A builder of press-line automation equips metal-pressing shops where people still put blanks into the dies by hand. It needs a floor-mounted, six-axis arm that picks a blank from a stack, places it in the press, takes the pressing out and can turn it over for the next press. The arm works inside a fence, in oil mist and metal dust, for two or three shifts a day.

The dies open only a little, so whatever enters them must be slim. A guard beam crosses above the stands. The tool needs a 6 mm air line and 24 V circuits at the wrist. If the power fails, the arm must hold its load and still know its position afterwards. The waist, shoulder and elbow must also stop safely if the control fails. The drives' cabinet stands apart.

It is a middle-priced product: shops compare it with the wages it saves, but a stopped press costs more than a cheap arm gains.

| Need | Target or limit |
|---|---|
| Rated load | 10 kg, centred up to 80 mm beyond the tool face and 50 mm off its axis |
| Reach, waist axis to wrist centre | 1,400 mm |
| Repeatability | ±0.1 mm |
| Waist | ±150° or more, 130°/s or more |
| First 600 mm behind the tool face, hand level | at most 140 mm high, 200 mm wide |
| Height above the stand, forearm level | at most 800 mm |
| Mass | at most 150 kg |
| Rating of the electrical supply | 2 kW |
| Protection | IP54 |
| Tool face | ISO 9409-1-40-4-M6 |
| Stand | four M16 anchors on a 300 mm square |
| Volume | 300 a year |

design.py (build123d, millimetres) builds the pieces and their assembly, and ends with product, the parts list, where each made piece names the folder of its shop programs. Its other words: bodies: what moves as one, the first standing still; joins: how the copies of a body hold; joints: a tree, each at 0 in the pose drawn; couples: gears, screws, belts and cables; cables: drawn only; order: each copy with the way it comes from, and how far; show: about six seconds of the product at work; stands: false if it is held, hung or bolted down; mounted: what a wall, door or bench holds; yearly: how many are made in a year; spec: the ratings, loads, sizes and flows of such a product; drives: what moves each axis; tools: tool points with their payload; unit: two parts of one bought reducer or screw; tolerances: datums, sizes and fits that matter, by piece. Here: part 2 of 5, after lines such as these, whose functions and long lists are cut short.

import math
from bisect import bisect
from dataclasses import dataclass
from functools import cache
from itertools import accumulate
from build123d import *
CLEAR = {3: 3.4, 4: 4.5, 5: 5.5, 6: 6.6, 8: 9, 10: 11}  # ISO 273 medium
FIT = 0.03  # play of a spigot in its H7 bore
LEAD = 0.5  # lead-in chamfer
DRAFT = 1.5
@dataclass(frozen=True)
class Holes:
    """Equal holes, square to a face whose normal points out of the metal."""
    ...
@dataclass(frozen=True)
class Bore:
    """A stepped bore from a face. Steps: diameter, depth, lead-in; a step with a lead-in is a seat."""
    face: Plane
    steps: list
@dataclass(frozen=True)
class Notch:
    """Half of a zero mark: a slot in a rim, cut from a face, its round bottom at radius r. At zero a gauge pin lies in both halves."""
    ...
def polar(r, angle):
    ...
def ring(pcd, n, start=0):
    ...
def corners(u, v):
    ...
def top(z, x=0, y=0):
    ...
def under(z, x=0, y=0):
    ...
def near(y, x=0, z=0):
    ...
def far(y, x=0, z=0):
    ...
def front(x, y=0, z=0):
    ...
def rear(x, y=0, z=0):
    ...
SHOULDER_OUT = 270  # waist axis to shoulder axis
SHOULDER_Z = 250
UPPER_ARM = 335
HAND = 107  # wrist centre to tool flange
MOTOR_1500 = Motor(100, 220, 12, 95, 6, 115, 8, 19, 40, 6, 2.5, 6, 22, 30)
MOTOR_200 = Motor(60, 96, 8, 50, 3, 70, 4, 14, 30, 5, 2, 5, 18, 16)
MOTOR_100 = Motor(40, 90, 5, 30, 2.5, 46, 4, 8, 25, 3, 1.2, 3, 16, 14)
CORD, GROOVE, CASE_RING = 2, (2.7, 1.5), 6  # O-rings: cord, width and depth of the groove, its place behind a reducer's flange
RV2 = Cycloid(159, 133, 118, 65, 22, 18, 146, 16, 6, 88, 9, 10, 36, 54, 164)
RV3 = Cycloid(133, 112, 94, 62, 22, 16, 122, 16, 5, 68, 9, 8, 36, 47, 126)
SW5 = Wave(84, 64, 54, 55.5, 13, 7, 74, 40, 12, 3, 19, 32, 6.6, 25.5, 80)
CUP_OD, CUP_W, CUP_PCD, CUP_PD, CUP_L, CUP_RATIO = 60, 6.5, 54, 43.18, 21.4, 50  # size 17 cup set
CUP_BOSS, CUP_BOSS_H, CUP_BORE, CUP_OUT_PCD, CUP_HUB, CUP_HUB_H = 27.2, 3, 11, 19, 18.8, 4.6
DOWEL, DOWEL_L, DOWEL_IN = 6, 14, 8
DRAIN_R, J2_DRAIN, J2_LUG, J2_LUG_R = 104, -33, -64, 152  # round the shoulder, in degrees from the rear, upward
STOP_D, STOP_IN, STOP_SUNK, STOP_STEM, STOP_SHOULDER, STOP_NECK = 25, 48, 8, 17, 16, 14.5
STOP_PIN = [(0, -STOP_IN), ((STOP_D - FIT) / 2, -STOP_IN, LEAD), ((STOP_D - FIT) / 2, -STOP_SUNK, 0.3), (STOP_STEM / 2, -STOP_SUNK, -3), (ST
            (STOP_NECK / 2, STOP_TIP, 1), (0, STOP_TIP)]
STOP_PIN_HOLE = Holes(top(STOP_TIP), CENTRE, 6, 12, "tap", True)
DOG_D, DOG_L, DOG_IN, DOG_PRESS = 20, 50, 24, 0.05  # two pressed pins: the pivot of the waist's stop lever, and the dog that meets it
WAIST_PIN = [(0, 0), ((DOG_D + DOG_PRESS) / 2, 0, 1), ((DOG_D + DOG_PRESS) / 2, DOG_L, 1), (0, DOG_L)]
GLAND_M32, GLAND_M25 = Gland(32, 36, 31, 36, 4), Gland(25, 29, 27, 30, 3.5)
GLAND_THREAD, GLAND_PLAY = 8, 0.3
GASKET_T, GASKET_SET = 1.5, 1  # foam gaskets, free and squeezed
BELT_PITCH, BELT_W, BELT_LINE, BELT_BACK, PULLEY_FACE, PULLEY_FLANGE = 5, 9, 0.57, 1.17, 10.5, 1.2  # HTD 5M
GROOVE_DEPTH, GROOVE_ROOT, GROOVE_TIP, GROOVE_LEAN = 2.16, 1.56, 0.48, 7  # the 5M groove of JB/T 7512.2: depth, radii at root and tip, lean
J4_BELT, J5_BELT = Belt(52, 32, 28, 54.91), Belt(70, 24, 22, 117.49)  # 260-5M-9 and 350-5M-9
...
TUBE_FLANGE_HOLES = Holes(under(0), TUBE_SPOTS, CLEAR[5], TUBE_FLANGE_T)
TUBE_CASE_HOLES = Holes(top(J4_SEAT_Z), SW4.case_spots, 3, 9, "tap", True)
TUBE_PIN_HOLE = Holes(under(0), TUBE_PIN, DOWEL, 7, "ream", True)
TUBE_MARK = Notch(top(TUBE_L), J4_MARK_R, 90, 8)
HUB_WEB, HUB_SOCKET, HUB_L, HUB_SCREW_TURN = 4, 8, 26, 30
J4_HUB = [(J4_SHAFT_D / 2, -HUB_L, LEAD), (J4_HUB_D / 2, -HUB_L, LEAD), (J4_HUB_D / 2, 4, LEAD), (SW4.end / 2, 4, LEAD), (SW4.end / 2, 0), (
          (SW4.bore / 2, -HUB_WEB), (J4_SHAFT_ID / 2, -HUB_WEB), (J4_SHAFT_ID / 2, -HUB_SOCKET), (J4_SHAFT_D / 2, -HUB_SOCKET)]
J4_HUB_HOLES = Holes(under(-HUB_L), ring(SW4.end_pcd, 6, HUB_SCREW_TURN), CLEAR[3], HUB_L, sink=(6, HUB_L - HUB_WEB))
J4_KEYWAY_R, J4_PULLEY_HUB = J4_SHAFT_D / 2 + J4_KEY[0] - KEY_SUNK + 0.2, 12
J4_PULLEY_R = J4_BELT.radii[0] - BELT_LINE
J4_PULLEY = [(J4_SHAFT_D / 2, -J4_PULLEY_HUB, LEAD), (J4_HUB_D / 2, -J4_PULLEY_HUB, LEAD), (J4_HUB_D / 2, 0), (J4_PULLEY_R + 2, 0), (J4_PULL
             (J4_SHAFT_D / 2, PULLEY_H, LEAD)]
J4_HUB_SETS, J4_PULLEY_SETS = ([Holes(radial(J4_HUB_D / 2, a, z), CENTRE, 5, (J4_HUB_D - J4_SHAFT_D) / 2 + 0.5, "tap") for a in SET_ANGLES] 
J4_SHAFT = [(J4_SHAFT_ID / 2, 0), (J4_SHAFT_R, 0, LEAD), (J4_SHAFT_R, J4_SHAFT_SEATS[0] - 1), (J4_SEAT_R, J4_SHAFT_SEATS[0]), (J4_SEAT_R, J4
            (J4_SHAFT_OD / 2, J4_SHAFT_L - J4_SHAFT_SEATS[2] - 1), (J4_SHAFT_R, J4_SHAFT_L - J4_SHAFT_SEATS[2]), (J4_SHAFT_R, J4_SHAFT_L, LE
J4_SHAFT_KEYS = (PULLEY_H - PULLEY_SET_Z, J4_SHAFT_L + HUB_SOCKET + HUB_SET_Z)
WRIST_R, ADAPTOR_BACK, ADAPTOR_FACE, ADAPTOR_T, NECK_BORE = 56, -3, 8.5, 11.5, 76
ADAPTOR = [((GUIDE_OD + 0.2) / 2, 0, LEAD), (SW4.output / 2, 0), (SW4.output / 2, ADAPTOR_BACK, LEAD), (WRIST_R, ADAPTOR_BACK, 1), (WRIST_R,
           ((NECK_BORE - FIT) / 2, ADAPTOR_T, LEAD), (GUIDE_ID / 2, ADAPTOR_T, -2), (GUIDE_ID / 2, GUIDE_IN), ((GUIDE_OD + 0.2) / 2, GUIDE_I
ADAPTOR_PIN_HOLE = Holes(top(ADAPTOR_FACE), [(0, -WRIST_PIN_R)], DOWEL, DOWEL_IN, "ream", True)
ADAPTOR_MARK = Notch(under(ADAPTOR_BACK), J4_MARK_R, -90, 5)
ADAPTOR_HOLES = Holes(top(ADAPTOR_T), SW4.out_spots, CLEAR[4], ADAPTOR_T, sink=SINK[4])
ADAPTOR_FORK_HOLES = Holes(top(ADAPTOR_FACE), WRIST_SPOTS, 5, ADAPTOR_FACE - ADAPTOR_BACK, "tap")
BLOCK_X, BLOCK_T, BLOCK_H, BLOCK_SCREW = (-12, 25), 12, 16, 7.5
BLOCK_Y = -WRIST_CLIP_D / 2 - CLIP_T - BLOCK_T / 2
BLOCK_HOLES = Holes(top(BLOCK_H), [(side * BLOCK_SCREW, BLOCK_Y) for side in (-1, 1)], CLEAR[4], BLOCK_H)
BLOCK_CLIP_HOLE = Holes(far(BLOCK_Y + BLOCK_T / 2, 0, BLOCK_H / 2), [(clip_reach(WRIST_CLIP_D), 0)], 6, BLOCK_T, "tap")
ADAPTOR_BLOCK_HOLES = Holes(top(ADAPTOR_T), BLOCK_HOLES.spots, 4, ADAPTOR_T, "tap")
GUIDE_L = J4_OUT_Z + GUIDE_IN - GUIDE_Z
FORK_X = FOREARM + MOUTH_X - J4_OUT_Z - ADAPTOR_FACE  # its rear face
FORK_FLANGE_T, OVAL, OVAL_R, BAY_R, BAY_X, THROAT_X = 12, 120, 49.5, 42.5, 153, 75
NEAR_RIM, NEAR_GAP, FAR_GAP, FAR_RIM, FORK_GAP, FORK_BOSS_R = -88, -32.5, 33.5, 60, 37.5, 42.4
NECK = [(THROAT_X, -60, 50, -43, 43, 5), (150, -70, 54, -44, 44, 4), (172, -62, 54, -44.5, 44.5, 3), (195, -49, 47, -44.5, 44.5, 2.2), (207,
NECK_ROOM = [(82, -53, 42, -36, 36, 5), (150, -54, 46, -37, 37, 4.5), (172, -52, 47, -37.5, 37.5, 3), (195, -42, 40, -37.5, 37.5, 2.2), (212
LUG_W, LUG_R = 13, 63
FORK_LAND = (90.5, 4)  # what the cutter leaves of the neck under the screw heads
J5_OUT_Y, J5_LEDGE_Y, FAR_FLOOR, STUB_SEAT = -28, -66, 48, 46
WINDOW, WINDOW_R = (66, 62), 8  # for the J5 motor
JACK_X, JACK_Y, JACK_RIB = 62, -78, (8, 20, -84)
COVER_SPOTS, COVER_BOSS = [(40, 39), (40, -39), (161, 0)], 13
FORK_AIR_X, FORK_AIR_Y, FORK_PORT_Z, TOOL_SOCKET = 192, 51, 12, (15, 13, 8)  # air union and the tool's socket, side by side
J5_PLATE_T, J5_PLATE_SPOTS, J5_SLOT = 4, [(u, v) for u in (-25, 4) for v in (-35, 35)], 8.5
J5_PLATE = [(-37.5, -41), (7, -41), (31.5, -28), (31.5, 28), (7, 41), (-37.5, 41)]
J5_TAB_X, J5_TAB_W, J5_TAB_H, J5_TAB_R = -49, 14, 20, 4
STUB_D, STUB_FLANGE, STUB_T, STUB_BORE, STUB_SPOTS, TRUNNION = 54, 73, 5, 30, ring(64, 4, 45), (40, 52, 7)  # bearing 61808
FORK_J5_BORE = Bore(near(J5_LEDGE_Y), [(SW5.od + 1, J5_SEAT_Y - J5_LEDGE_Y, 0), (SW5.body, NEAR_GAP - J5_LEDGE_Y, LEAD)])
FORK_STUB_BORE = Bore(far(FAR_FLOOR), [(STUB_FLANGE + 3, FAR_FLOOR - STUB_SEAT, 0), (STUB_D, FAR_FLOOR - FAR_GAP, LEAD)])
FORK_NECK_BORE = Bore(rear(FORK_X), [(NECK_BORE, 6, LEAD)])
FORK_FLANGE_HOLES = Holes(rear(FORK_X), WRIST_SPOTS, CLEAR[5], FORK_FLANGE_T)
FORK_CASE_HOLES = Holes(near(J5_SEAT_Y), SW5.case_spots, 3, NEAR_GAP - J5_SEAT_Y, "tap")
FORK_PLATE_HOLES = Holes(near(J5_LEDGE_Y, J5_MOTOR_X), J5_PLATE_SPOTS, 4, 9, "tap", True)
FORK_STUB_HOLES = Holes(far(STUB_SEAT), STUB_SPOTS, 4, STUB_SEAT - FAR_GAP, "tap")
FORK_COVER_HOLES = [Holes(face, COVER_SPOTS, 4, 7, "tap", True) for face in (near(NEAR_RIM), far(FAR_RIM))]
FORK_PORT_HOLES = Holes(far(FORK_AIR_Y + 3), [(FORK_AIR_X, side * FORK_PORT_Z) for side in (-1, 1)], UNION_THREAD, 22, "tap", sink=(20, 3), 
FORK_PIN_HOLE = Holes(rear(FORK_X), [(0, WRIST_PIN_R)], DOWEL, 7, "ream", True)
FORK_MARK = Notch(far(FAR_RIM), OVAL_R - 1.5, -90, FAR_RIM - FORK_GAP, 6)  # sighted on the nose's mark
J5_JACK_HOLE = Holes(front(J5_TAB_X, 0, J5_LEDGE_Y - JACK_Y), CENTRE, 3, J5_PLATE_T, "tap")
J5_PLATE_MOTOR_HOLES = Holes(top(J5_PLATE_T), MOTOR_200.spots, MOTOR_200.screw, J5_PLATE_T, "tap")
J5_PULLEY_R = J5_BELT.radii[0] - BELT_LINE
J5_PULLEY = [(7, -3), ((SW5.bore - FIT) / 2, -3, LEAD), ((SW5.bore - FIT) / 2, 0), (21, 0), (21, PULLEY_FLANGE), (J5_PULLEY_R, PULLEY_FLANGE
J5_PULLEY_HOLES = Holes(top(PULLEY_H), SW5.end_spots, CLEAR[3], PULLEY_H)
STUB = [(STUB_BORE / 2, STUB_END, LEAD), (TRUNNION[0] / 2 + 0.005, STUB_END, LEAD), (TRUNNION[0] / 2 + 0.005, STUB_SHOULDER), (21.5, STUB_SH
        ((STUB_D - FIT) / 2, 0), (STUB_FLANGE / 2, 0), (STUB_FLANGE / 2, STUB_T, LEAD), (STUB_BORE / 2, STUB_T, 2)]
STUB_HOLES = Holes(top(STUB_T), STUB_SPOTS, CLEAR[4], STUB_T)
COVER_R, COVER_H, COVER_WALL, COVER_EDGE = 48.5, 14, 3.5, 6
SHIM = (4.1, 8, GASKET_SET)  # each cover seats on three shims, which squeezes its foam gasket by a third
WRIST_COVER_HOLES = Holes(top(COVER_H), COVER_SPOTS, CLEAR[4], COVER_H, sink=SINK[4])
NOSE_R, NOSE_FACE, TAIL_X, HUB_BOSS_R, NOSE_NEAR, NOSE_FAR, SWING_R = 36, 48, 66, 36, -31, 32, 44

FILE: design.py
J6_MOTOR_U, J6_WALL, NOSE_POCKET, NOSE_POCKET_R, NOSE_WEB_Y, TAIL_WALL = 30, 8, 45, 9.5, -24, 4
MOUNT_D, MOUNT_BORE, MOUNT_T, MOUNT_WEB = 56, 44, 4.5, 2
HEAD_U = NOSE_FACE + MOUNT_T
J6_SPOTS, CUP_SPOTS, CUP_OUT_SPOTS = ring(66, 6), ring(CUP_PCD, 6, 30), ring(CUP_OUT_PCD, 6)
CUP_PIN, CUP_PIN_SPOTS = (3, 10), ring(21, 2, 90)  # two spring pins carry the torque from the flexspline into the flange
CUP_U = NOSE_FACE + MOUNT_WEB + 0.5 + CUP_W
CLAMP_T, ROLLER, J6_SEAL, NIP = 3, (30, 55, 10), (50, 58, 4), 0.3  # the retainer stands off the housing by the nip, so that it clamps the bearing's outer ring
CLAMP_D, CLAMP_PITCH, CLAMP_SPANNER = 40, 0.75, (35, 2.5)  # the clamp ring is a nut, M30 x 0.75, drawn up to 8 kN by a pin spanner and set with thread lock; it holds only the inner ring
ROLLER_U = CUP_U + CUP_L + CLAMP_T
RETAINER_U, RETAINER_T, RETAINER_SKIRT = ROLLER_U + ROLLER[2], 6.5, 13  # the skirt holds the whole bearing, and centres on the housing
FLANGE_D, FLANGE_RECESS = 50, (25, 6.5)  # ISO 9409-1-40-4-M6: 50 h8, which is the seal's land too, and 25 H7
LEAD_GUIDE_D, LEAD_GUIDE_BORE, LEAD_GUIDE_Y, LEAD_GUIDE_T, LEAD_GUIDE_L = 28, 24, 21, 3, 17  # turns with the nose, inside the stub axle
LEAD_GROMMET = (8, 1.5)  # its length in the guide, and its lip: it grips the J6 leads just behind their plugs

NOSE_J5_PILOT = Bore(near(NOSE_NEAR), [(SW5.output, J5_OUT_Y - NOSE_NEAR, LEAD)])
NOSE_TRUNNION_BORE = Bore(far(NOSE_FAR), [(TRUNNION[1], NOSE_FAR - LEAD_GUIDE_Y, LEAD), (47.5, NOSE_FAR - NOSE_WEB_Y, 0)])
NOSE_FRONT_BORE = Bore(front(-NOSE_FACE), [(CUP_OD + 0.5, 1, 0), (MOUNT_D, NOSE_FACE - J6_MOTOR_U + 1, LEAD)])
NOSE_J5_HOLES = Holes(near(J5_OUT_Y), SW5.out_spots, CLEAR[3], NOSE_WEB_Y - J5_OUT_Y)
NOSE_HEAD_HOLES = Holes(front(-NOSE_FACE), J6_SPOTS, 3, 6.5, "tap", True)
NOSE_MARK = Notch(far(NOSE_FAR), HUB_BOSS_R - 1.5, -90, 8, 6)
LEAD_GUIDE = [(LEAD_GUIDE_BORE / 2, 0, LEAD), (TRUNNION[1] / 2 + 0.04, 0, 0.3), (TRUNNION[1] / 2 + 0.04, LEAD_GUIDE_T), (LEAD_GUIDE_D / 2, LEAD_GUIDE_T), (LEAD_GUIDE_D / 2, LEAD_GUIDE_L, LEAD), (LEAD_GUIDE_BORE / 2, LEAD_GUIDE_L, LEAD)]
MOUNT_L = HEAD_U - J6_MOTOR_U
MOUNT_FLOOR = MOUNT_L - MOUNT_T + MOUNT_WEB
MOUNT = [(MOTOR_100.pilot / 2, 0, LEAD), ((MOUNT_D - FIT) / 2, 0, LEAD), ((MOUNT_D - FIT) / 2, MOUNT_L - MOUNT_T), (NOSE_R, MOUNT_L - MOUNT_T, 0.3), (NOSE_R, MOUNT_L, 0.3), (CUP_OD / 2, MOUNT_L, 0.3),
         (CUP_OD / 2, MOUNT_FLOOR), (MOUNT_BORE / 2, MOUNT_FLOOR), (MOUNT_BORE / 2, J6_WALL + 4), (MOTOR_100.pilot / 2, J6_WALL + 4)]
MOUNT_HOLES = Holes(top(MOUNT_L), J6_SPOTS, CLEAR[3], MOUNT_T)
MOUNT_POCKETS = Holes(top(MOUNT_L), ring(CUP_PCD - 0.2, 6, 30), 6, MOUNT_T + 1)  # for the heads of the circular spline's screws
MOUNT_MOTOR_HOLES = Holes(under(0), MOTOR_100.spots, 4, J6_WALL + 0.5, "tap", True)
J6_HOUSING_L, J6_SPIGOT_END = RETAINER_U - RETAINER_SKIRT - NIP - HEAD_U, ROLLER_U - HEAD_U
J6_HOUSING = [(CUP_OD / 2, 0, 0.3), (NOSE_R, 0, LEAD), (NOSE_R, J6_HOUSING_L, 0.3), ((ROLLER[1] - FIT) / 2, J6_HOUSING_L), ((ROLLER[1] - FIT) / 2, J6_SPIGOT_END, 0.3), (24, J6_SPIGOT_END),
              (24, 18), (22.8, 18), (22.8, CUP_U - HEAD_U), (CUP_OD / 2, CUP_U - HEAD_U)]
J6_HOUSING_HOLES = Holes(under(0), J6_SPOTS, CLEAR[3], J6_HOUSING_L)
J6_HOUSING_CUP_HOLES = Holes(under(CUP_U - HEAD_U), CUP_SPOTS, 3, 7, "tap", True)
RETAINER = [(24, 0), (ROLLER[1] / 2, 0), (ROLLER[1] / 2, -RETAINER_SKIRT, LEAD), (NOSE_R, -RETAINER_SKIRT, 0.3), (NOSE_R, RETAINER_T, 0.3), (J6_SEAL[1] / 2, RETAINER_T, 0.3),
            (J6_SEAL[1] / 2, RETAINER_T - J6_SEAL[2]), (25.5, RETAINER_T - J6_SEAL[2]), (25.5, 1), (24, 1)]
RETAINER_HOLES = Holes(top(RETAINER_T), J6_SPOTS, CLEAR[3], RETAINER_T + RETAINER_SKIRT)
CLAMP_RING = [(ROLLER[0] / 2, 0), (CLAMP_D / 2, 0, LEAD), (CLAMP_D / 2, CLAMP_T, 0.3), (ROLLER[0] / 2, CLAMP_T)]
CLAMP_HOLES = Holes(top(CLAMP_T), ring(CLAMP_SPANNER[0], 4), CLAMP_SPANNER[1], CLAMP_T)
JOURNAL, SHOULDER = CUP_U + CUP_L - HAND, RETAINER_U - HAND  # the flexspline's boss seats on the solid end of the journal
CLAMP_THREAD = {"male": False, "d": ROLLER[0], "pitch": CLAMP_PITCH, "from": [0, 0, 0], "to": [0, 0, CLAMP_T]}
JOURNAL_THREAD = {**CLAMP_THREAD, "male": True, "from": [0, 0, JOURNAL], "to": [0, 0, JOURNAL + CLAMP_T + 1]}
SEAL_LAND = SHOULDER + 1.5  # the lip runs 1.5 beyond its chamfer
TOOL_FLANGE = [(0, JOURNAL - CUP_BOSS_H), ((CUP_BORE - FIT) / 2, JOURNAL - CUP_BOSS_H, LEAD), ((CUP_BORE - FIT) / 2, JOURNAL), (ROLLER[0] / 2, JOURNAL, LEAD), (ROLLER[0] / 2, SHOULDER),
               (18, SHOULDER), (18, SEAL_LAND), (FLANGE_D / 2, SEAL_LAND, LEAD), (FLANGE_D / 2, 0, LEAD), (FLANGE_RECESS[0] / 2, 0, LEAD), (FLANGE_RECESS[0] / 2, -FLANGE_RECESS[1]), (0, -FLANGE_RECESS[1])]
TOOL_HOLES = Holes(top(0), ring(40, 4, 45), 6, 9, "tap", True)
TOOL_PIN_HOLE = Holes(top(0), [(20, 0)], DOWEL, 7, "ream", True)
TOOL_CUP_HOLES = Holes(under(JOURNAL), CUP_OUT_SPOTS, 3, 8, "tap", True)
TOOL_CUP_PINS = Holes(under(JOURNAL), CUP_PIN_SPOTS, CUP_PIN[0], 8, blind=True)
TOOL_MARK, RETAINER_MARK = Notch(top(0), FLANGE_D / 2 - 3, 90, 1, 1.5), Notch(top(RETAINER_T), J6_SEAL[1] / 2 + 1, 90, 1, 1.5)  # the zero of J6, read by eye


# ---------------------------------------------------------------- features

def outline(points):
    """A closed outline. A third number breaks that corner: above zero a chamfer, below zero a radius."""
    corners_, n = [Vector(*p[:2]) for p in points], len(points)
    runs = []
    for k, p in enumerate(corners_):
        size = points[k][2] if len(points[k]) > 2 else 0
        back, on = (corners_[k - 1] - p).normalized(), (corners_[(k + 1) % n] - p).normalized()
        half = math.radians(back.get_angle(on)) / 2
        cut = size if size >= 0 else -size / math.tan(half)
        middle = p + (back + on).normalized() * (-size / math.sin(half) + size) if size < 0 else None
        runs.append((p + back * cut, middle, p + on * cut))
    edges = []
    for k, (a, middle, b) in enumerate(runs):
        if middle is not None:
            edges.append(Edge.make_three_point_arc(a, middle, b))
        elif (b - a).length > 1e-6:
            edges.append(Edge.make_line(a, b))
        if (runs[(k + 1) % n][0] - b).length > 1e-6:
            edges.append(Edge.make_line(b, runs[(k + 1) % n][0]))
    face = Face(Wire(edges))
    return face if face.normal_at().Z > 0 else -face


def spun(profile, about=Plane.XY):
    """The solid that a profile of (radius, height) sweeps about the plane's normal."""
    return about * Solid.revolve(Plane.XZ * outline(profile), 360, Axis.Z)


def rod(d, z0, z1, about=Plane.XY):
    return about * Solid.make_cylinder(d / 2, z1 - z0, Plane.XY.offset(z0))


def drill(*patterns):
    for holes in patterns:
        r, (core, deep), (sink, sunk) = holes.d / 2, holes.pilot, holes.sink
        profile = [(0, 0)] + ([(sink / 2, 0), (sink / 2, -sunk), (r, -sunk)] if sink else [(r, 0)])
        if not holes.blind:
            profile += [(r, -holes.depth - 0.5), (0, -holes.depth - 0.5)]
        else:
            profile += [(r, -holes.depth)] + [(core / 2, -holes.depth), (core / 2, -deep)] * (core < holes.d) + [(0, -deep - 0.3 * core)]
        tool = spun(profile)
        add([holes.face.location * Pos(u, v) * tool for u, v in holes.spots], mode=Mode.SUBTRACT)


def bore(*bores):
    for one in bores:
        profile, z = [(0, 0)], 0
        for d, depth, lead in one.steps:
            profile += [(d / 2 + lead, z), (d / 2, z - lead)] if lead else [(d / 2, z)]
            profile.append((d / 2, z := -depth))
        add(spun(profile + [(0, z)], one.face), mode=Mode.SUBTRACT)


def notch(*marks):
    for mark in marks:
        inner, outer = (Vector(end) for end in mark.ends)
        with BuildSketch(mark.face) as slot:
            SlotCenterPoint((inner + outer) / 2, outer, mark.w)
        extrude(slot.sketch, amount=-mark.depth, mode=Mode.SUBTRACT)


def both_sides(side):
    """The outline of which side is the right half."""
    return outline(side + [(-x, *rest) for x, *rest in reversed(side)])


def sheet(blank, thickness, *patterns):
    with BuildPart() as piece:
        extrude(blank, amount=thickness)
        drill(*patterns)
    return piece.part


def gasket(blank, window):
    """Foam, cut to the outline and screw holes of its cover."""
    with BuildPart() as piece:
        with BuildSketch():
            add(blank)
            add(window, mode=Mode.SUBTRACT)
        extrude(amount=GASKET_T)
    return piece.part


def face_groove(ring_bore, face):
    r, (width, depth) = (ring_bore + CORD) / 2, GROOVE
    add(spun([(r - width / 2, 0), (r + width / 2, 0), (r + width / 2, -depth), (r - width / 2, -depth)], face), mode=Mode.SUBTRACT)


def round_groove(d, z):
    width, depth = GROOVE
    add(spun([(d / 2 - depth, z - width / 2), (d / 2 + 1, z - width / 2), (d / 2 + 1, z + width / 2), (d / 2 - depth, z + width / 2)]), mode=Mode.SUBTRACT)


def threads(*patterns):
    return [{"male": False, "d": h.d, "pitch": h.pitch, "from": list(h.face.from_local_coords((u, v, 0))), "to": list(h.face.from_local_coords((u, v, -h.depth)))} for h in patterns for u, v in h.spots]


def pad(w, h, r, height, face, taper=3):
    """A cast pad or lug that stands on the face, with draft."""
    with BuildPart() as lug:
        with BuildSketch(face):
            RectangleRounded(w, h, r)
        extrude(amount=height, taper=taper)
    return lug.part


def gear_teeth(module, teeth):
    """Involute teeth, 20 degrees, the first on +X."""
    r = module * teeth / 2
    base, tip, root = r * math.cos(math.radians(20)), r + module, r - 1.25 * module
    involute = lambda at: math.degrees(math.tan(math.acos(base / at)) - math.acos(base / at))
    half = lambda at: math.degrees((math.pi * module / 2 - BACKLASH) / (2 * r)) + involute(r) - involute(at)
    low = max(root + 0.3 * module, base + 0.02)
    foot = half(low) + math.degrees(0.2 * module / root)
    edges = []
    for k in range(teeth):
        a = 360 * k / teeth
        for side in (-1, 1):
            edges.append(Edge.make_line(polar(root, a + side * foot), polar(low, a + side * half(low))))
            edges.append(Edge.make_three_point_arc(*[polar(at, a + side * half(at)) for at in (low, r, tip)]))
        edges.append(Edge.make_three_point_arc(polar(tip, a - half(tip)), polar(tip, a), polar(tip, a + half(tip))))
        edges.append(Edge.make_three_point_arc(polar(root, a + foot), polar(root, a + 180 / teeth), polar(root, a + 360 / teeth - foot)))
    return Face(Wire(edges))


def toothed(profile, module, teeth, width):
    """A gear: its teeth, and the web and hub of its turned blank."""
    web = module * (teeth - 3) / 2
    with BuildPart() as gear:
        extrude(gear_teeth(module, teeth), amount=width, dir=(0, 0, 1))
        Hole(web - 0.3)
        add(spun([(min(r, web) if r > module * teeth / 2 else r, *rest) for r, *rest in profile]))
    return gear.part


def keyway_to(motor):
    return motor.shaft / 2 + motor.key_h + 0.3  # DIN 6885


def cut_slot(w, to, z0, z1):
    add(Solid.make_box(to, w, z1 - z0, Plane((0, -w / 2, z0))), mode=Mode.SUBTRACT)


def cut_keyway(motor, z0, z1):
    cut_slot(motor.key, keyway_to(motor), z0, z1)


def section(x, y0, y1, z0, z1, n, slope):
    """The outline across X. n: 2 an ellipse, 6 nearly square. Both halves lean in from the parting by the draft."""
    y, half, edges = (y0 + y1) / 2, (y1 - y0) / 2, []
    for high in (z1, z0):
        lean = slope * abs(high) * min(1, n - 2)
        turns = [k * math.pi / 400 for k in range(401)]
        rise = [abs(math.sin(t)) ** (2 / n) if 0 < k < 400 else 0 for k, t in enumerate(turns)]
        fine = [Vector(x, y + (half - lean * r) * math.copysign(abs(math.cos(t)) ** (2 / n), math.cos(t)), high * r) for t, r in zip(turns, rise)]
        run = [0, *accumulate((b - a).length for a, b in zip(fine, fine[1:]))]
        spots = [(bisect(run, s := run[-1] * k / 12) - 1, s) for k in range(1, 12)]
        points = [fine[0], *(fine[i] + (fine[i + 1] - fine[i]) * ((s - run[i]) / (run[i + 1] - run[i])) for i, s in spots), fine[-1]]
        ways = [Vector(0, -lean, way * high).normalized() * (run[-1] / 12) for way in (1, -1)]
        edges.append(Edge.make_spline(points, ways, parameters=list(range(13)), scale=False))
    return Wire(edges)


def flowing(rows, count=14):
    """A smooth solid along X through rows (x, y0, y1, z0, z1, n), on curves that never overshoot them."""
    steps = [b[0] - a[0] for a, b in zip(rows, rows[1:])]
    rates = [[(v - u) / h for u, v in zip(a, b)] for a, b, h in zip(rows, rows[1:], steps)]
    slopes = [rates[0], *([2 * p * q / (p + q) if p * q > 0 else 0 for p, q in zip(a, b)] for a, b in zip(rates, rates[1:])), rates[-1]]
    sections = []
    for i in range(count):
        s, k = i * sum(steps) / (count - 1), 0
        while k < len(steps) - 1 and s > steps[k]:
            s, k = s - steps[k], k + 1
        t, h = s / steps[k], steps[k]
        row = [(1 + 2 * t) * (1 - t) ** 2 * a + t * (1 - t) ** 2 * h * p + t * t * (3 - 2 * t) * b + t * t * (t - 1) * h * q for a, b, p, q in zip(rows[k], rows[k + 1], slopes[k], slopes[k + 1])]
        sections.append(section(*row, math.tan(math.radians(DRAFT))))
    return Solid.make_loft(sections)


def lathed(profile, *patterns, marks=()):
    with BuildPart() as piece:
        add(spun(profile))
        drill(*patterns)
        notch(*marks)
    return piece.part


# ---------------------------------------------------------------- base

@cache
def base_skin(stock=0):
    with BuildPart() as base:
        with BuildSketch(top(PLATE_Z0)):
            RectangleRounded(PLATE, PLATE, PLATE_R)
        extrude(amount=PLATE_Z1 - PLATE_Z0, taper=3)
        fillet(base.edges().group_by(Axis.Z)[-1], 3)
        for x, y in corners((PLATE - FOOT) / 2, (PLATE - FOOT) / 2):
            add(pad(FOOT, FOOT, PLATE_R, PLATE_Z0 + stock, under(PLATE_Z0, x, y)))
        add(spun([(r, z + stock * (z == PEDESTAL_TOP), *edge) for r, z, *edge in PEDESTAL]))
        fillet(base.edges(Select.NEW), 6)
        with BuildPart(mode=Mode.PRIVATE) as rib:
            add(pad(110, RIB_W, 2.5, BOX_Z1 - PLATE_Z0, top(PLATE_Z0 + 1, 155), DRAFT))
            add(spun(RIB_LINE), mode=Mode.INTERSECT)
        add([Rot(0, 0, a) * rib.part for a in RIB_ANGLES])
        fillet(base.edges(Select.NEW), 3)
        with BuildPart() as box:  # connector box
            add(pad(200, BOX_W, 5, BOX_Z1 - PLATE_Z0, top(PLATE_Z0, 150), DRAFT))
            fillet(box.edges().group_by(Axis.Z)[-1], 3)
            add(pad(124, BOX_W, 5, PLATE_Z0 - BOX_Z0, under(PLATE_Z0, 188)))
            split(bisect_by=PANEL.offset(stock), keep=Keep.BOTTOM)
        with BuildPart():  # tower
            add(pad(TOWER_W, 160, 5, TOWER_Z + stock - PLATE_Z0, top(PLATE_Z0, 0, TOWER_FROM + 75), DRAFT))
            split(bisect_by=Plane((0, TOWER_Y + stock / 2, TOWER_Z), z_dir=(0, 1, 0.02 * bool(stock))), keep=Keep.BOTTOM)
    return base.part


@cache
def base_room():
    with BuildPart() as room:
        add(spun(BASE_ROOM))
        with BuildSketch(Plane.YZ.offset(40)):
            with Locations((0, (TUNNEL_Z0 + TUNNEL_Z1) / 2)):
                RectangleRounded(TUNNEL_W, TUNNEL_Z1 - TUNNEL_Z0, 5)
        extrude(amount=BOX_X - 20)
        add(pad(*CELL_ROOM[:2], 8, CELL_ROOM[2], top(PLATE_Z1, 0, TOWER_Y - 8 - CELL_ROOM[1] / 2), 0))
        add(pad(CELL_WAY[0], 80, 5, CELL_WAY[1], top(PLATE_Z1, 0, TOWER_FROM + 10), 0))
        add(pad(2 * DOG_D, 60, DOG_D - 1, 40, top(HATCH.origin.Z + HATCH_WINDOW[1] / 2, 0, LEVER_Y + 10), 0), mode=Mode.SUBTRACT)  # boss of the pivot
        add(pad(*HATCH_WINDOW, 4, 20, HATCH.offset(-10), 0))
    return room.part


def make_base():
    with BuildPart() as base:
        add(base_skin())
        add(base_room(), mode=Mode.SUBTRACT)
        bore(BASE_BORE)
        with BuildSketch(top(TOWER_Z, 0, TOWER_FROM)):
            Rectangle(PLATE, PLATE, align=(Align.CENTER, Align.MIN))
        extrude(amount=PEDESTAL_TOP, mode=Mode.SUBTRACT)
        extrude(top(LEVER_Z) * both_sides(STOP_POCKET_SIDE), amount=PEDESTAL_TOP, mode=Mode.SUBTRACT)
        drill(BASE_CASE_HOLES, BASE_PIVOT_HOLE, BASE_COVER_HOLES, BASE_HATCH_HOLES, BASE_CLIP_HOLE, BASE_MARK_HOLE, BASE_ANCHOR_HOLES, BASE_PIN_HOLES, BASE_PIPE_HOLE,
              BASE_AIR_HOLE, BASE_EARTH_HOLE, BASE_BOTTOM_HOLES, BASE_PANEL_HOLES)
    return base.part


def bottom_blank():
    with BuildSketch() as blank:
        Circle(BOTTOM_D / 2)
        with Locations(*BOTTOM_SPOTS):
            Circle(CLEAR[4] / 2, mode=Mode.SUBTRACT)
    return blank.sketch


def make_bottom_cover():
    return sheet(bottom_blank(), BOTTOM_T)


def make_bottom_gasket():
    return gasket(bottom_blank(), Circle(BASE_ROOM[1][0]))


def panel_blank():
    with BuildSketch() as blank:
        with Locations((0, (PANEL_LOW + PANEL_HIGH) / 2)):
            RectangleRounded(PANEL_W, PANEL_HIGH - PANEL_LOW, 4)
        with Locations(*PANEL_SPOTS):
            Circle(CLEAR[4] / 2, mode=Mode.SUBTRACT)
        for x, d in BASE_SOCKETS.values():
            with Locations((x, SOCKET_Y)):
                Circle(d / 2 + 0.25, mode=Mode.SUBTRACT)
    return blank.sketch


def make_connector_plate():
    return sheet(panel_blank(), PANEL_T, PANEL_TAPS)


def make_connector_gasket():
    return gasket(panel_blank(), RectangleRounded(TUNNEL_W, (TUNNEL_Z1 - TUNNEL_Z0) / math.cos(math.radians(BOX_LEAN)), 5))


def hatch_blank():
    with BuildSketch() as blank:
        RectangleRounded(*HATCH_SIZE, 5)
        with Locations(*HATCH_SPOTS):
            Circle(CLEAR[4] / 2, mode=Mode.SUBTRACT)
    return blank.sketch


def make_battery_hatch():
    return sheet(hatch_blank(), HATCH_T, HATCH_TAPS)


def make_hatch_gasket():
    return gasket(hatch_blank(), RectangleRounded(*HATCH_WINDOW, 4))


def make_stop_lever():
    with BuildPart() as lever:
        extrude(both_sides(LEVER_SIDE), amount=LEVER_T)
        bore(LEVER_BORE)
    return lever.part


def make_stop_cover():
    with BuildPart() as cover:
        with BuildSketch() as plan:
            add(both_sides([(STOP_COVER_W / 2, TOWER_FROM + 1), (STOP_COVER_W / 2, TOWER_Y - 1, -4)]))
            Circle(WELL_D / 2 + 1, mode=Mode.SUBTRACT)
            fillet(plan.vertices().group_by(Axis.Y)[0], 2)
            with Locations(*STOP_COVER_SPOTS):
                Circle(CLEAR[4] / 2, mode=Mode.SUBTRACT)
        extrude(amount=SHEET_T)
    return cover.part


def make_battery_board():
    with BuildPart() as board:
        with BuildSketch():
            Rectangle(BOARD_W, BOARD_H)
            with Locations(*BOARD_SPOTS):
                Circle(1.6, mode=Mode.SUBTRACT)
            with Locations(HOLDER_AT), Locations(*HOLDER_PEGS):
                Circle(PEG_D / 2, mode=Mode.SUBTRACT)
        extrude(amount=BOARD_T)
    return board.part


def make_stop_pin():
    return lathed(STOP_PIN, STOP_PIN_HOLE)


@cache
def make_waist_stop_pin():
    return lathed(WAIST_PIN)


# ---------------------------------------------------------------- turret

def cheek_side(inset):
    """The cheek and the wall round the drum, seen from the side."""
    crest = [(x, z - inset) for x, z in CHEEK_TOP]
    with BuildSketch() as side:
        with BuildLine():
            Spline(*crest)
            Polyline(crest[-1], (crest[-1][0], SKIRT_Z + 1 + inset), (CHEEK_STEP_X + inset, SKIRT_Z + 1 + inset), (CHEEK_STEP_X + inset, CHEEK_NOTCH_Z + inset),
                     (crest[0][0], CHEEK_NOTCH_Z + inset + 3), crest[0])
        make_face()
    return side.face()


def clip_boss():
    return spun([(0, 2 - CHEEK_W), (11, 2 - CHEEK_W), (9.5, BARREL_PAD), (0, BARREL_PAD)], far(0, TURRET_CLIP_X + clip_reach(TURRET_CLIP_D), SHOULDER_Z))


def lobe_plan():
    """Seat of the J1 motor."""
    half = LOBE_W / 2 + 6
    return outline([(-half - 2, 0), (half + 2, 0), (half, LOBE_Y, -10), (-half, LOBE_Y, -10)])


@cache
def turret_skin():
    lean = math.tan(math.radians(1))
    with BuildPart() as turret:
        with BuildSketch(top(HUB_Z)) as plan:
            Circle(DRUM_R)
            split(bisect_by=Plane.XZ, keep=Keep.TOP)
            with Locations((-SHOULDER_OUT / 2, -CHEEK_W / 2)):
                Rectangle(SHOULDER_OUT, CHEEK_W)
            fillet([v for v in plan.vertices() if abs(v.Y + CHEEK_W) < 0.01 and v.X > -DRUM_R], 60)
        extrude(amount=SHOULDER_Z)
        loft([near(0) * cheek_side(0), near(-SKIRT_R) * cheek_side(SKIRT_R * lean)], ruled=True, mode=Mode.INTERSECT)
        fillet([e for e in turret.edges() if e.geom_type == GeomType.BSPLINE and e.center().Y < -5 and e.center().Z > RIM_Z], 3)
        add(spun(DRUM))
        fillet([e for e in turret.edges(Select.NEW) if e.center().Y < -1 and e.center().Z > SKIRT_Z + 2], 5)
        shoulder = near(0, -SHOULDER_OUT, SHOULDER_Z)
        add(spun([(0, -BARREL_PAD), (BARREL_R - 0.5, -BARREL_PAD), (BARREL_R, 0), (BARREL_R - CHEEK_W * lean, CHEEK_W), (0, CHEEK_W)], shoulder))
        add(clip_boss())
        with BuildSketch(shoulder):  # lug of the forward stop
            with Locations(Rot(0, 0, J2_LUG)):
                add(outline([(70, -26), (J2_LUG_R, 0, -14), (70, 26)]))
        extrude(amount=CHEEK_W, taper=1)
        extrude(top(SKIRT_Z) * lobe_plan(), amount=DECK_Z - SKIRT_Z)
        with BuildSketch(rear(SKIRT_R - 5, 0, TAB_Z)):  # zero mark
            Polygon((0, -TAB_W / 2), (TAB_T / 2 - 0.5, -TAB_W / 2 + 1), (TAB_T / 2, 0), (TAB_T / 2 - 0.5, TAB_W / 2 - 1), (0, TAB_W / 2), (0.5 - TAB_T / 2, TAB_W / 2 - 1), (-TAB_T / 2, 0), (0.5 - TAB_T / 2, 1 - TAB_W / 2), align=None)
        extrude(amount=TAB_X - SKIRT_R + 5)
        fillet(turret.edges(Select.NEW), 3)
    return turret.part


def deck_plan(less=0):
    with BuildSketch() as plan:
        Circle(TUB_R - less)
        with Locations((0, LOBE_Y)):
            Rectangle(LOBE_W + 14 - 2 * less, 2 * LOBE_Y - 60)
    return plan.sketch


@cache
def cheek_pocket():
    with BuildPart() as pocket:
        extrude(near(0) * outline([(*p, -5) for p in CHEEK_POCKET]), amount=CHEEK_W - CHEEK_WALL)
        fillet(pocket.faces().sort_by(Axis.Y)[0].edges(), 4)
        add([spun(DRUM), clip_boss(), rod(2 * DRUM_R, FLOOR_Z, SHOULDER_Z + BARREL_R), rod(2 * BARREL_R + 1, -1, CHEEK_W, near(0, -SHOULDER_OUT, SHOULDER_Z))], mode=Mode.SUBTRACT)
        add(rod(30, -1, CHEEK_W, near(0, *TURRET_DRAIN_HOLE.spots[0])).moved(Pos(-SHOULDER_OUT, 0, SHOULDER_Z)), mode=Mode.SUBTRACT)
        with BuildSketch(near(0, *EYE_AT)):
            Ellipse(EYE_SIZE[0] / 2, EYE_SIZE[1] / 2, rotation=EYE_TILT)
        extrude(amount=CHEEK_W + 1)
    return pocket.solids().sort_by(SortBy.VOLUME)[-1]


def grease_room():
    """Behind the J2 reducer, with a lobe to the drain."""
    with BuildPart() as room:
        add(spun(J2_ROOM, far(0, -SHOULDER_OUT, SHOULDER_Z)))
        with BuildSketch(near(J2_ROOM[0][1] + 2, -SHOULDER_OUT, SHOULDER_Z)):
            SlotCenterPoint(polar(DRAIN_R - 20, J2_DRAIN), polar(DRAIN_R, J2_DRAIN), 13)
        extrude(amount=-14)
    return room.part

def make_turret():
    with BuildPart() as turret:
        add(turret_skin())
        extrude(top(DECK_Z) * deck_plan(), amount=SHOULDER_Z, mode=Mode.SUBTRACT)
        add([cheek_pocket(), grease_room()], mode=Mode.SUBTRACT)
        bore(TURRET_PILOT, TURRET_CHAMBER, TURRET_PINION_WELL, TURRET_J2_BORE, TURRET_MOTOR_BORE, TURRET_PORT)
        drill(TURRET_CARRIER_HOLES, TURRET_PIN_HOLE, TURRET_DOG_HOLE, TURRET_LID_HOLES, TURRET_LID_PINS, TURRET_CASE_HOLES, TURRET_MARK_HOLE,
              TURRET_DRAIN_HOLE, TURRET_DRAIN_WAY, TURRET_MOTOR_HOLES, TURRET_CLIP_HOLE)
        notch(TURRET_MARK)
    return turret.part


def lid_plan():
    with BuildSketch() as plan:
        Circle(LID_R)
        with Locations((0, LOBE_Y / 2)):
            Rectangle(LOBE_W, LOBE_Y)
        fillet([v for v in plan.vertices() if v.Y > LID_R / 2], 11)
    return plan.sketch


def make_gear_lid():
    with BuildPart() as lid:
        extrude(lid_plan(), amount=LID_T)
        bore(LID_MOTOR_BORE, LID_SEAL_BORE)
        drill(LID_HOLES, LID_PIN_HOLES, LID_MOTOR_HOLES, LID_TUBE_HOLES, LID_NIPPLE_HOLE, LID_CLIP_HOLE)
    return lid.part


def make_j1_cable_tube():
    return lathed(J1_TUBE, J1_TUBE_HOLES)


def make_j1_centre_gear():
    with BuildPart() as gear:
        add(toothed(J1_GEAR, J1_MODULE, J1_GEAR_TEETH, J1_GEAR_W))
        drill(J1_GEAR_HOLES)
    return gear.part


def make_j1_pinion():
    with BuildPart() as gear:
        add(toothed(J1_PINION, J1_MODULE, J1_PINION_TEETH, J1_PINION_W))
        cut_keyway(MOTOR_1500, 0, J1_PINION_H)
        drill(J1_PINION_SET)
    return gear.part


# ---------------------------------------------------------------- upper arm

@cache
def arm_skin():
    reach = UPPER_ARM / 2 - 20
    end = WAIST / 2 + FLANK_R - math.sqrt(FLANK_R ** 2 - reach ** 2)
    with BuildPart() as arm:
        with BuildSketch():
            with BuildLine():
                for side in (-1, 1):
                    ThreePointArc((UPPER_ARM / 2 - reach, side * end), (UPPER_ARM / 2, side * WAIST / 2), (UPPER_ARM / 2 + reach, side * end))
                    Line((UPPER_ARM / 2 + side * reach, -end), (UPPER_ARM / 2 + side * reach, end))
            make_face()
        extrude(amount=SHAFT_T, taper=ARM_DRAFT)
        fillet([e for e in arm.edges().group_by(Axis.Z)[-1] if e.length > UPPER_ARM / 1.5], 9)
        for x in (0, UPPER_ARM):
            add(spun([(0, 0), (BOSS_R, 0), (BOSS_R - BOSS_T * math.tan(math.radians(ARM_DRAFT)), BOSS_T, -4), (0, BOSS_T)], top(0, x)))
            fillet([e for e in arm.edges(Select.NEW) if e.center().Z > SHAFT_T - 12], 6)
    return arm.part


def round_glands(width):
    with BuildSketch() as slot:
        SlotCenterPoint((Vector(ARM_IN) + Vector(ARM_OUT)) / 2, ARM_OUT, width)
    return slot.sketch


def duct(x):
    return Plane((x, 0, DUCT_Z), (0, 1, 0), (1, 0, 0))


@cache
def arm_room():
    with BuildPart() as room:
        add(pad(*ARM_ROOM, 12, ARM_ROOM_Z[1] - ARM_ROOM_Z[0], top(ARM_ROOM_Z[0], ARM_ROOM_X), 0))
        fillet(room.edges().group_by(Axis.Z)[-1], 5)
        add([pad(2 * STOP_D, 2 * STOP_D - 2, 20, SHAFT_T, top(0, u, v), 0) for u, v in ARM_STOPS], mode=Mode.SUBTRACT)
        extrude(round_glands(ARM_MOUTH), amount=ARM_ROOM_Z[1] - 2)
        for start, end, less in ((UPPER_ARM / 2, DUCT_SEAT, DUCT_STEP), (DUCT_SEAT, UPPER_ARM - DUCT_R, 0)):
            with BuildSketch(duct(start)):
                RectangleRounded(DUCT_W - 2 * less, DUCT_H - 2 * less, 5)
            extrude(amount=end - start)
    return room.solids().sort_by(SortBy.VOLUME)[-1]


def make_upper_arm():
    with BuildPart() as arm:
        add(arm_skin())
        add(arm_room(), mode=Mode.SUBTRACT)
        bore(ARM_J2_PILOT, ARM_J3_PILOT, ARM_J2_RECESS, ARM_J3_RECESS, ARM_RING_SEAT, ARM_SPIGOT_MOUTH)
        face_groove(J3_PLATE_RING, ARM_RING_SEAT.face)
        notch(*ARM_MARKS)
        drill(ARM_J2_HOLES, ARM_J3_HOLES, ARM_PIN_HOLES, ARM_STOP_HOLES, ARM_CAP_HOLES, ARM_PLATE_HOLES, ARM_COVER_HOLES, ARM_NIPPLE_HOLE, ARM_DRAIN_HOLE, ARM_DRAIN_WAY)
    return arm.part


def pressure_ring(size, unit):
    with BuildPart() as piece:
        with BuildSketch():
            Circle(size[1] / 2)
            Circle(size[0] / 2, mode=Mode.SUBTRACT)
            with Locations(*unit.out_spots):
                Circle(CLEAR[unit.out_screw] / 2, mode=Mode.SUBTRACT)
        extrude(amount=RING_T)
    return piece.part


def make_j2_pressure_ring():
    return pressure_ring(J2_RING, RV2)


def make_j3_pressure_ring():
    return pressure_ring(J3_RING, RV3)


def arm_cover_blank():
    with BuildSketch() as blank:
        add(round_glands(ARM_COVER_W))
        with Locations(*ARM_COVER_SPOTS):
            Circle(ARM_COVER_EAR)
            Circle(CLEAR[4] / 2, mode=Mode.SUBTRACT)
        for at, gland in ((ARM_IN, GLAND_M32), (ARM_OUT, GLAND_M25)):
            with Locations(at):
                Circle((gland.d + GLAND_PLAY) / 2, mode=Mode.SUBTRACT)
    return blank.sketch


def make_arm_cover():
    return sheet(arm_cover_blank(), ARM_COVER_T)


def make_arm_gasket():
    return gasket(arm_cover_blank(), round_glands(ARM_MOUTH))


def make_duct_plug():
    # it is slit from the edge to each hole with a knife
    with BuildPart() as plug:
        with BuildSketch():
            RectangleRounded(DUCT_W + 2 * DUCT_SQUEEZE, DUCT_H + 2 * DUCT_SQUEEZE, 5 + DUCT_SQUEEZE)
        extrude(amount=DUCT_PLUG_T)
        pierce(DUCT_LAY, top(0))
    return plug.part


def make_shoulder_cover():
    return lathed(SHOULDER_CAP, SHOULDER_CAP_HOLES)


def lead_notch():
    """Way of the J3 motor's leads through its plate."""
    with BuildSketch() as notch:
        with Locations((-DUCT_R - 20, 0)):
            RectangleRounded(40, DUCT_W, 7)
    return notch.sketch


def make_j3_motor_plate():
    with BuildPart() as plate:
        add(spun(J3_PLATE))
        extrude(lead_notch(), amount=J3_PLATE_T, mode=Mode.SUBTRACT)
        with BuildSketch():
            Circle(J3_HEAD_ROOM[1])
            Circle(J3_HEAD_ROOM[0], mode=Mode.SUBTRACT)
        extrude(amount=J3_HEAD_ROOM[2], mode=Mode.SUBTRACT)
        drill(J3_PLATE_HOLES, J3_PLATE_MOTOR_HOLES)
    return plate.part


# ---------------------------------------------------------------- elbow

def hump(less=0):
    """Outline of the J4 motor's bay."""
    a = 90 + math.degrees(math.asin((ELBOW_R - HUMP_R) / -HUMP_X))
    big, small = polar(ELBOW_R - less, a), polar(HUMP_R - less, a)
    with BuildSketch() as bay:
        with BuildLine():
            ThreePointArc(big, (ELBOW_R - less, 0), (big[0], -big[1]))
            ThreePointArc((HUMP_X + small[0], small[1]), (HUMP_X - HUMP_R + less, 0), (HUMP_X + small[0], -small[1]))
            for side in (-1, 1):
                Line((big[0], side * big[1]), (HUMP_X + small[0], side * small[1]))
        make_face()
    return bay.sketch


@cache
def elbow_skin():
    with BuildPart() as elbow:
        add(spun([(0, 60), (DOME_R + 12, 60), (DOME_R + 8, ELBOW_R - 10), (DOME_R / 2, DOME_X, -30), (0, DOME_X)], rear(0)))
        add(rod(2 * ELBOW_R, ELBOW_NEAR, ELBOW_FAR, far(0).rotated((0, 180, 0))))
        fillet(elbow.edges(Select.NEW), 10)
        extrude(far(0) * hump(), amount=ELBOW_FAR)
        add(flowing(CONE))
        with BuildPart():  # pad of the stop, with draft on its back
            extrude(near(ELBOW_NEAR) * outline(ELBOW_STOP), amount=ELBOW_NEAR)
            for side in (-1, 1):
                split(bisect_by=Plane((0, ELBOW_STOP_Y, 0), z_dir=(0, 1, side * math.tan(math.radians(DRAFT)))), keep=Keep.BOTTOM)
        with BuildSketch(near(-45, PAD_X)):  # pad for the user's valves
            SlotCenterToCenter(2 * PAD_Z, 14, rotation=90)
        extrude(amount=-45 - PAD_Y)
        add(pad(MARK_W, 20, 3, MARK_Z - 80, top(80, 0, MARK_Y)))
        add(spun([(0, 30), (10, 30), (8, NIPPLE_Z + 1), (0, NIPPLE_Z + 1)], top(0, NIPPLE_X, NIPPLE_Y)))  # boss of the grease nipple
        fillet(elbow.edges(Select.NEW), 3)
    return elbow.part


@cache
def elbow_room():
    with BuildPart() as room:
        extrude(far(0) * hump(ELBOW_WALL), amount=ELBOW_FAR - 16)
        extrude(far(ELBOW_FAR - 16) * hump(ELBOW_LAND), amount=16)
        add(rod(2 * (ELBOW_R - ELBOW_WALL), 0, 60, near(0)))
        add(flowing(CONE_ROOM))
        add(spun(J3_POT, far(0)), mode=Mode.SUBTRACT)
        add(rod(18, 30, ELBOW_R, top(0, NIPPLE_X, NIPPLE_Y)), mode=Mode.SUBTRACT)
        add(rod(20, -32, 10, near(ELBOW_NEAR, *ELBOW_BLANK_HOLE.spots[0])), mode=Mode.SUBTRACT)
        for side in (-1, 1):  # ledges of the motor bracket
            add(pad(20, 46, 4, LEDGE_Y + 100, far(-100, J4_MOTOR_X - BRACKET_T / 2, side * (BRACKET_W / 2 + 23)), 0), mode=Mode.SUBTRACT)
    return room.solids().sort_by(SortBy.VOLUME)[-1]


def make_elbow_housing():
    with BuildPart() as elbow:
        add(elbow_skin())
        add(elbow_room(), mode=Mode.SUBTRACT)
        bore(ELBOW_J3_BORE, ELBOW_MOUTH)
        notch(ELBOW_MARK)
        drill(ELBOW_CASE_HOLES, ELBOW_BLANK_HOLE, ELBOW_PIN_HOLE, ELBOW_PAD_HOLES, ELBOW_TUBE_HOLES, ELBOW_BRACKET_HOLES, ELBOW_COVER_HOLES, ELBOW_NIPPLE_HOLE, ELBOW_GREASE_WAY)
    return elbow.part


def elbow_cover_blank():
    with BuildSketch() as blank:
        add(hump(0.5))
        with Locations(*ELBOW_COVER_SPOTS):
            Circle(CLEAR[4] / 2, mode=Mode.SUBTRACT)
        with Locations(ELBOW_GLAND):
            Circle((GLAND_M25.d + GLAND_PLAY) / 2, mode=Mode.SUBTRACT)
    return blank.sketch


def make_elbow_cover():
    return sheet(elbow_cover_blank(), ELBOW_COVER_T)


def make_elbow_gasket():
    return gasket(elbow_cover_blank(), hump(ELBOW_LAND))


def bracket_plan():
    half = BRACKET_W / 2
    return both_sides([(18, BRACKET_Y0, -8), (half - 2.5, EAR_Y - 10, -5), (half - 2.5, EAR_Y, -2.5), (BRACKET_EAR, EAR_Y), (BRACKET_EAR, EAR_Y + EAR_T), (half, EAR_Y + EAR_T, -2.5), (half, BRACKET_Y1, -4)])


def make_j4_motor_bracket():
    with BuildPart() as bracket:
        extrude(bracket_plan(), amount=BRACKET_T)
        bore(*BRACKET_BORES)
        drill(BRACKET_MOTOR_HOLES, BRACKET_JACK_HOLES, BRACKET_HOLES)
    return bracket.part


def make_belt_jack():
    with BuildPart() as jack:
        add(spun(BELT_JACK))
        hexagon(JACK_KEY, -JACK_SPIGOT[1], JACK_L, Mode.SUBTRACT)
    return jack.part


def make_cable_tube_bush():
    return lathed(BUSH)


def make_j4_pulley():
    with BuildPart() as pulley:
        add(spun(J4_PULLEY))
        cut_grooves(J4_PULLEY_R, J4_BELT.large, PULLEY_FLANGE)
        cut_slot(J4_KEY[0], J4_KEYWAY_R, -J4_PULLEY_HUB, PULLEY_H)
        drill(*J4_PULLEY_SETS)
    return pulley.part


# ---------------------------------------------------------------- forearm

@cache
def tube_skin():
    with BuildPart() as tube:
        add(spun(TUBE_SKIN))
        for side in (near, far):
            add(pad(FLAT_W + 2, FLAT_Z[1] - FLAT_Z[0], 6, 7, side((TUBE_R - 6.5) * (1 if side is far else -1), 0, sum(FLAT_Z) / 2), 8))
        for z in STUD_ZS:
            add(spun([(0, TUBE_R - 5), (STUD_D / 2 + 2, TUBE_R - 5), (STUD_D / 2, STUD_X, -2), (0, STUD_X + 0.2)], rear(0, 0, z)))
            fillet(tube.edges(Select.NEW), 2)
    return tube.part


def make_forearm_tube():
    with BuildPart() as tube:
        add(tube_skin())
        add(spun([(0, 0), (0, -SPIGOT_L), ((TUBE_SPIGOT - FIT) / 2, -SPIGOT_L, LEAD), ((TUBE_SPIGOT - FIT) / 2, 0)]))
        add(spun(TUBE_ROOM), mode=Mode.SUBTRACT)
        bore(TUBE_REAR_BORE, TUBE_FRONT_BORE)
        add(rod(CIRCLIP[0], STEADY_Z - CIRCLIP[1], STEADY_Z), mode=Mode.SUBTRACT)
        drill(TUBE_FLANGE_HOLES, TUBE_CASE_HOLES, TUBE_PIN_HOLE)
        notch(TUBE_MARK)
    return tube.part


def make_j4_drive_shaft():
    with BuildPart() as shaft:
        add(spun(J4_SHAFT))
        with BuildSketch(*[rear(J4_SHAFT_D / 2, 0, z) for z in J4_SHAFT_KEYS]):
            SlotOverall(*J4_KEY[::-1])
        extrude(amount=-KEY_SUNK, mode=Mode.SUBTRACT)
    return shaft.part


def make_j4_input_hub():
    with BuildPart() as hub:
        add(spun(J4_HUB))
        cut_slot(J4_KEY[0], J4_KEYWAY_R, -HUB_L, 0)
        drill(J4_HUB_HOLES, *J4_HUB_SETS)
    return hub.part


def make_j4_cable_tube():
    with BuildPart() as tube:
        with BuildSketch():
            Circle(GUIDE_OD / 2)
            Circle(GUIDE_ID / 2, mode=Mode.SUBTRACT)
        extrude(amount=GUIDE_L)
    return tube.part


def make_wrist_adaptor():
    return lathed(ADAPTOR, ADAPTOR_HOLES, ADAPTOR_FORK_HOLES, ADAPTOR_BLOCK_HOLES, ADAPTOR_PIN_HOLE, marks=[ADAPTOR_MARK])


def make_clip_block():
    with BuildPart() as block:
        with BuildSketch():
            with Locations((sum(BLOCK_X) / 2, BLOCK_Y)):
                Rectangle(BLOCK_X[1] - BLOCK_X[0], BLOCK_T)
        extrude(amount=BLOCK_H)
        drill(BLOCK_HOLES, BLOCK_CLIP_HOLE)
    return block.part


# ---------------------------------------------------------------- wrist

def oval(r):
    with BuildSketch() as shape:
        with Locations((OVAL / 2, 0)):
            SlotCenterToCenter(OVAL, 2 * r)
    return shape.sketch


def belt_bay(r=BAY_R):
    """The opening in each cheek, with the bosses of the cover's screws standing in."""
    with BuildSketch() as bay:
        add(oval(r))
        with Locations((BAY_X + 20, 0)):
            Rectangle(40, 2 * OVAL_R, mode=Mode.SUBTRACT)
        with Locations(*[(x, math.copysign(abs(z) + 5, z)) for x, z in COVER_SPOTS[:2]]):
            SlotCenterToCenter(10, COVER_BOSS, rotation=90, mode=Mode.SUBTRACT)
        fillet([v for v in bay.vertices() if abs(v.X - BAY_X) < 0.01 or abs(abs(v.Y) - r) < 0.01 and 1 < v.X < OVAL - 1], 3)
    return bay.sketch


@cache
def fork_skin():
    lean = OVAL_R * math.tan(math.radians(1))
    with BuildPart() as fork:
        for gap, rim in ((-FORK_GAP, NEAR_RIM), (FORK_GAP, FAR_RIM)):
            away = math.copysign(lean, rim) * 1.2
            with BuildPart():
                extrude(near(gap) * oval(OVAL_R), amount=gap - rim)
                with BuildSketch(Plane.YZ):  # draft of the inner face
                    Polygon((gap, 0), (gap + away, 1.2 * OVAL_R), (0, 1.2 * OVAL_R), (0, -1.2 * OVAL_R), (gap + away, -1.2 * OVAL_R), align=None)
                extrude(amount=FORK_X, both=True, mode=Mode.SUBTRACT)
        add([rod(2 * FORK_BOSS_R, NEAR_GAP - 10, NEAR_GAP, far(0)), rod(2 * FORK_BOSS_R, FAR_GAP, FAR_GAP + 10, far(0))])
        with BuildPart():
            add(flowing(NECK))
            with BuildSketch(near(0)):  # the throat, round which the nose swings
                add(outline([(THROAT_X + 0.2, 0), (THROAT_X + 1.2, 36, -10), (THROAT_X + 20, 50), (THROAT_X - 5, 50), (THROAT_X - 5, -50), (THROAT_X + 20, -50), (THROAT_X + 1.2, -36, -10)]))
            extrude(amount=-NEAR_RIM, both=True, mode=Mode.SUBTRACT)
        fillet([e for e in fork.edges(Select.NEW) if e.center().X > THROAT_X + 8], 4)
        add([rod(2 * WRIST_R, -FORK_FLANGE_T, 0, rear(FORK_X)), rod(FORK_LAND[0], -FORK_FLANGE_T - FORK_LAND[1], -FORK_FLANGE_T, rear(FORK_X))])
        for face in (top(WRIST_R - 4, FORK_X - FORK_FLANGE_T / 2), under(4 - WRIST_R, FORK_X - FORK_FLANGE_T / 2)):
            add(pad(FORK_FLANGE_T, LUG_W, 2, LUG_R - WRIST_R + 4, face))
        with BuildSketch(far(25, FORK_AIR_X)):  # boss of the air union and the tool's socket
            SlotCenterToCenter(2 * FORK_PORT_Z, 28, rotation=90)
        extrude(amount=FORK_AIR_Y + 1.5 - 25, taper=3)
    return fork.part

@cache
def fork_room():
    with BuildPart() as room:
        extrude(near(J5_LEDGE_Y) * belt_bay(), amount=J5_LEDGE_Y - NEAR_RIM)
        add(pad(*JACK_RIB[:2], 2, J5_LEDGE_Y - JACK_RIB[2], near(J5_LEDGE_Y, JACK_X - JACK_RIB[0] / 2), 0), mode=Mode.SUBTRACT)
        extrude(far(FAR_FLOOR) * belt_bay(), amount=FAR_RIM - FAR_FLOOR)
        add(pad(*WINDOW, WINDOW_R, FAR_FLOOR - J5_LEDGE_Y + 6, far(J5_LEDGE_Y - 5, OVAL - 2), 0))
        add(pad(14, 56, 5, 29, far(J5_LEDGE_Y - 5, JACK_X + 7), 0))  # takes weight out of the cheek
        add(flowing(NECK_ROOM))
    return room.part


def make_wrist_fork():
    with BuildPart() as fork:
        add(fork_skin())
        add(fork_room(), mode=Mode.SUBTRACT)
        bore(FORK_J5_BORE, FORK_STUB_BORE, FORK_NECK_BORE)
        drill(FORK_FLANGE_HOLES, FORK_CASE_HOLES, FORK_PLATE_HOLES, FORK_STUB_HOLES, *FORK_COVER_HOLES, FORK_PORT_HOLES, FORK_PIN_HOLE)
        notch(FORK_MARK)
    return fork.part


def cover_skin():
    with BuildPart() as cover:
        extrude(oval(COVER_R), amount=COVER_H, taper=3)
        fillet(cover.edges().group_by(Axis.Z)[-1], COVER_EDGE)
    return cover.part


def cover_room():
    with BuildPart() as room:
        extrude(belt_bay(), amount=COVER_H - COVER_WALL, taper=2)
    return room.part


def make_wrist_cover():
    with BuildPart() as cover:
        add(cover_skin())
        add(cover_room(), mode=Mode.SUBTRACT)
        drill(WRIST_COVER_HOLES)
    return cover.part


def make_wrist_gasket():
    with BuildPart() as gasket:
        with BuildSketch():
            add(oval(COVER_R))
            add(belt_bay(), mode=Mode.SUBTRACT)
            with Locations(*COVER_SPOTS):
                Circle(SHIM[1] / 2, mode=Mode.SUBTRACT)
        extrude(amount=GASKET_T)
    return gasket.part


def j5_plate_blank(tab_end):
    """The flat of the motor plate, its tab running to tab_end."""
    with BuildSketch() as blank:
        add(outline([(*p, -3) for p in J5_PLATE]))
        with Locations((tab_end / 2, 0)):
            Rectangle(-tab_end, J5_TAB_W)
        Circle(MOTOR_200.pilot / 2 + 0.2, mode=Mode.SUBTRACT)
        with Locations(*J5_PLATE_SPOTS):
            SlotOverall(J5_SLOT, CLEAR[4], mode=Mode.SUBTRACT)
    return blank.sketch


def make_j5_motor_plate():
    bend = J5_TAB_X + J5_PLATE_T + J5_TAB_R
    with BuildPart() as plate:
        extrude(j5_plate_blank(bend), amount=J5_PLATE_T)
        with BuildSketch(near(0)):  # tab of the jack screw
            add(outline([(bend, 0), (bend, J5_PLATE_T), (J5_TAB_X + J5_PLATE_T, J5_PLATE_T, -J5_TAB_R), (J5_TAB_X + J5_PLATE_T, J5_TAB_H), (J5_TAB_X, J5_TAB_H), (J5_TAB_X, 0, -J5_TAB_R - J5_PLATE_T)]))
        extrude(amount=J5_TAB_W / 2, both=True)
        drill(J5_PLATE_MOTOR_HOLES, J5_JACK_HOLE)
    return plate.part


def groove_side(r):
    """One side of a groove on +X: where the root runs into the flank, the flank into the tip's radius, and that into the rim."""
    flank, across = Vector(polar(1, GROOVE_LEAN)), Vector(polar(1, GROOVE_LEAN + 90))
    root = Vector(r - GROOVE_DEPTH + GROOVE_ROOT, 0) + across * GROOVE_ROOT
    foot = root + across * GROOVE_TIP
    run = flank * (math.sqrt((r - GROOVE_TIP) ** 2 - foot.dot(across) ** 2) - foot.dot(flank))
    return root, root + run, (foot + run).normalized() * r


def cut_grooves(r, teeth, z):
    """HTD 5M grooves, the first on +X."""
    root, tip, rim = groove_side(r)
    with BuildSketch(mode=Mode.PRIVATE) as groove:
        with BuildLine():
            ThreePointArc((root.X, -root.Y), (r - GROOVE_DEPTH, 0), root)
            side = [Line(root, tip), RadiusArc(tip, rim, -GROOVE_TIP), Line(rim, (r + 1, rim.Y)), Line((r + 1, rim.Y), (r + 1, 0))]
            mirror(side, Plane.XZ)
        make_face()
    with BuildSketch(top(z)) as grooves:
        with PolarLocations(0, teeth):
            add(groove.sketch)
    extrude(grooves.sketch, amount=PULLEY_FACE, dir=(0, 0, 1), mode=Mode.SUBTRACT)


def make_j5_pulley():
    with BuildPart() as pulley:
        add(spun(J5_PULLEY))
        cut_grooves(J5_PULLEY_R, J5_BELT.large, PULLEY_FLANGE)
        drill(J5_PULLEY_HOLES)
    return pulley.part


def make_stub_axle():
    return lathed(STUB, STUB_HOLES)
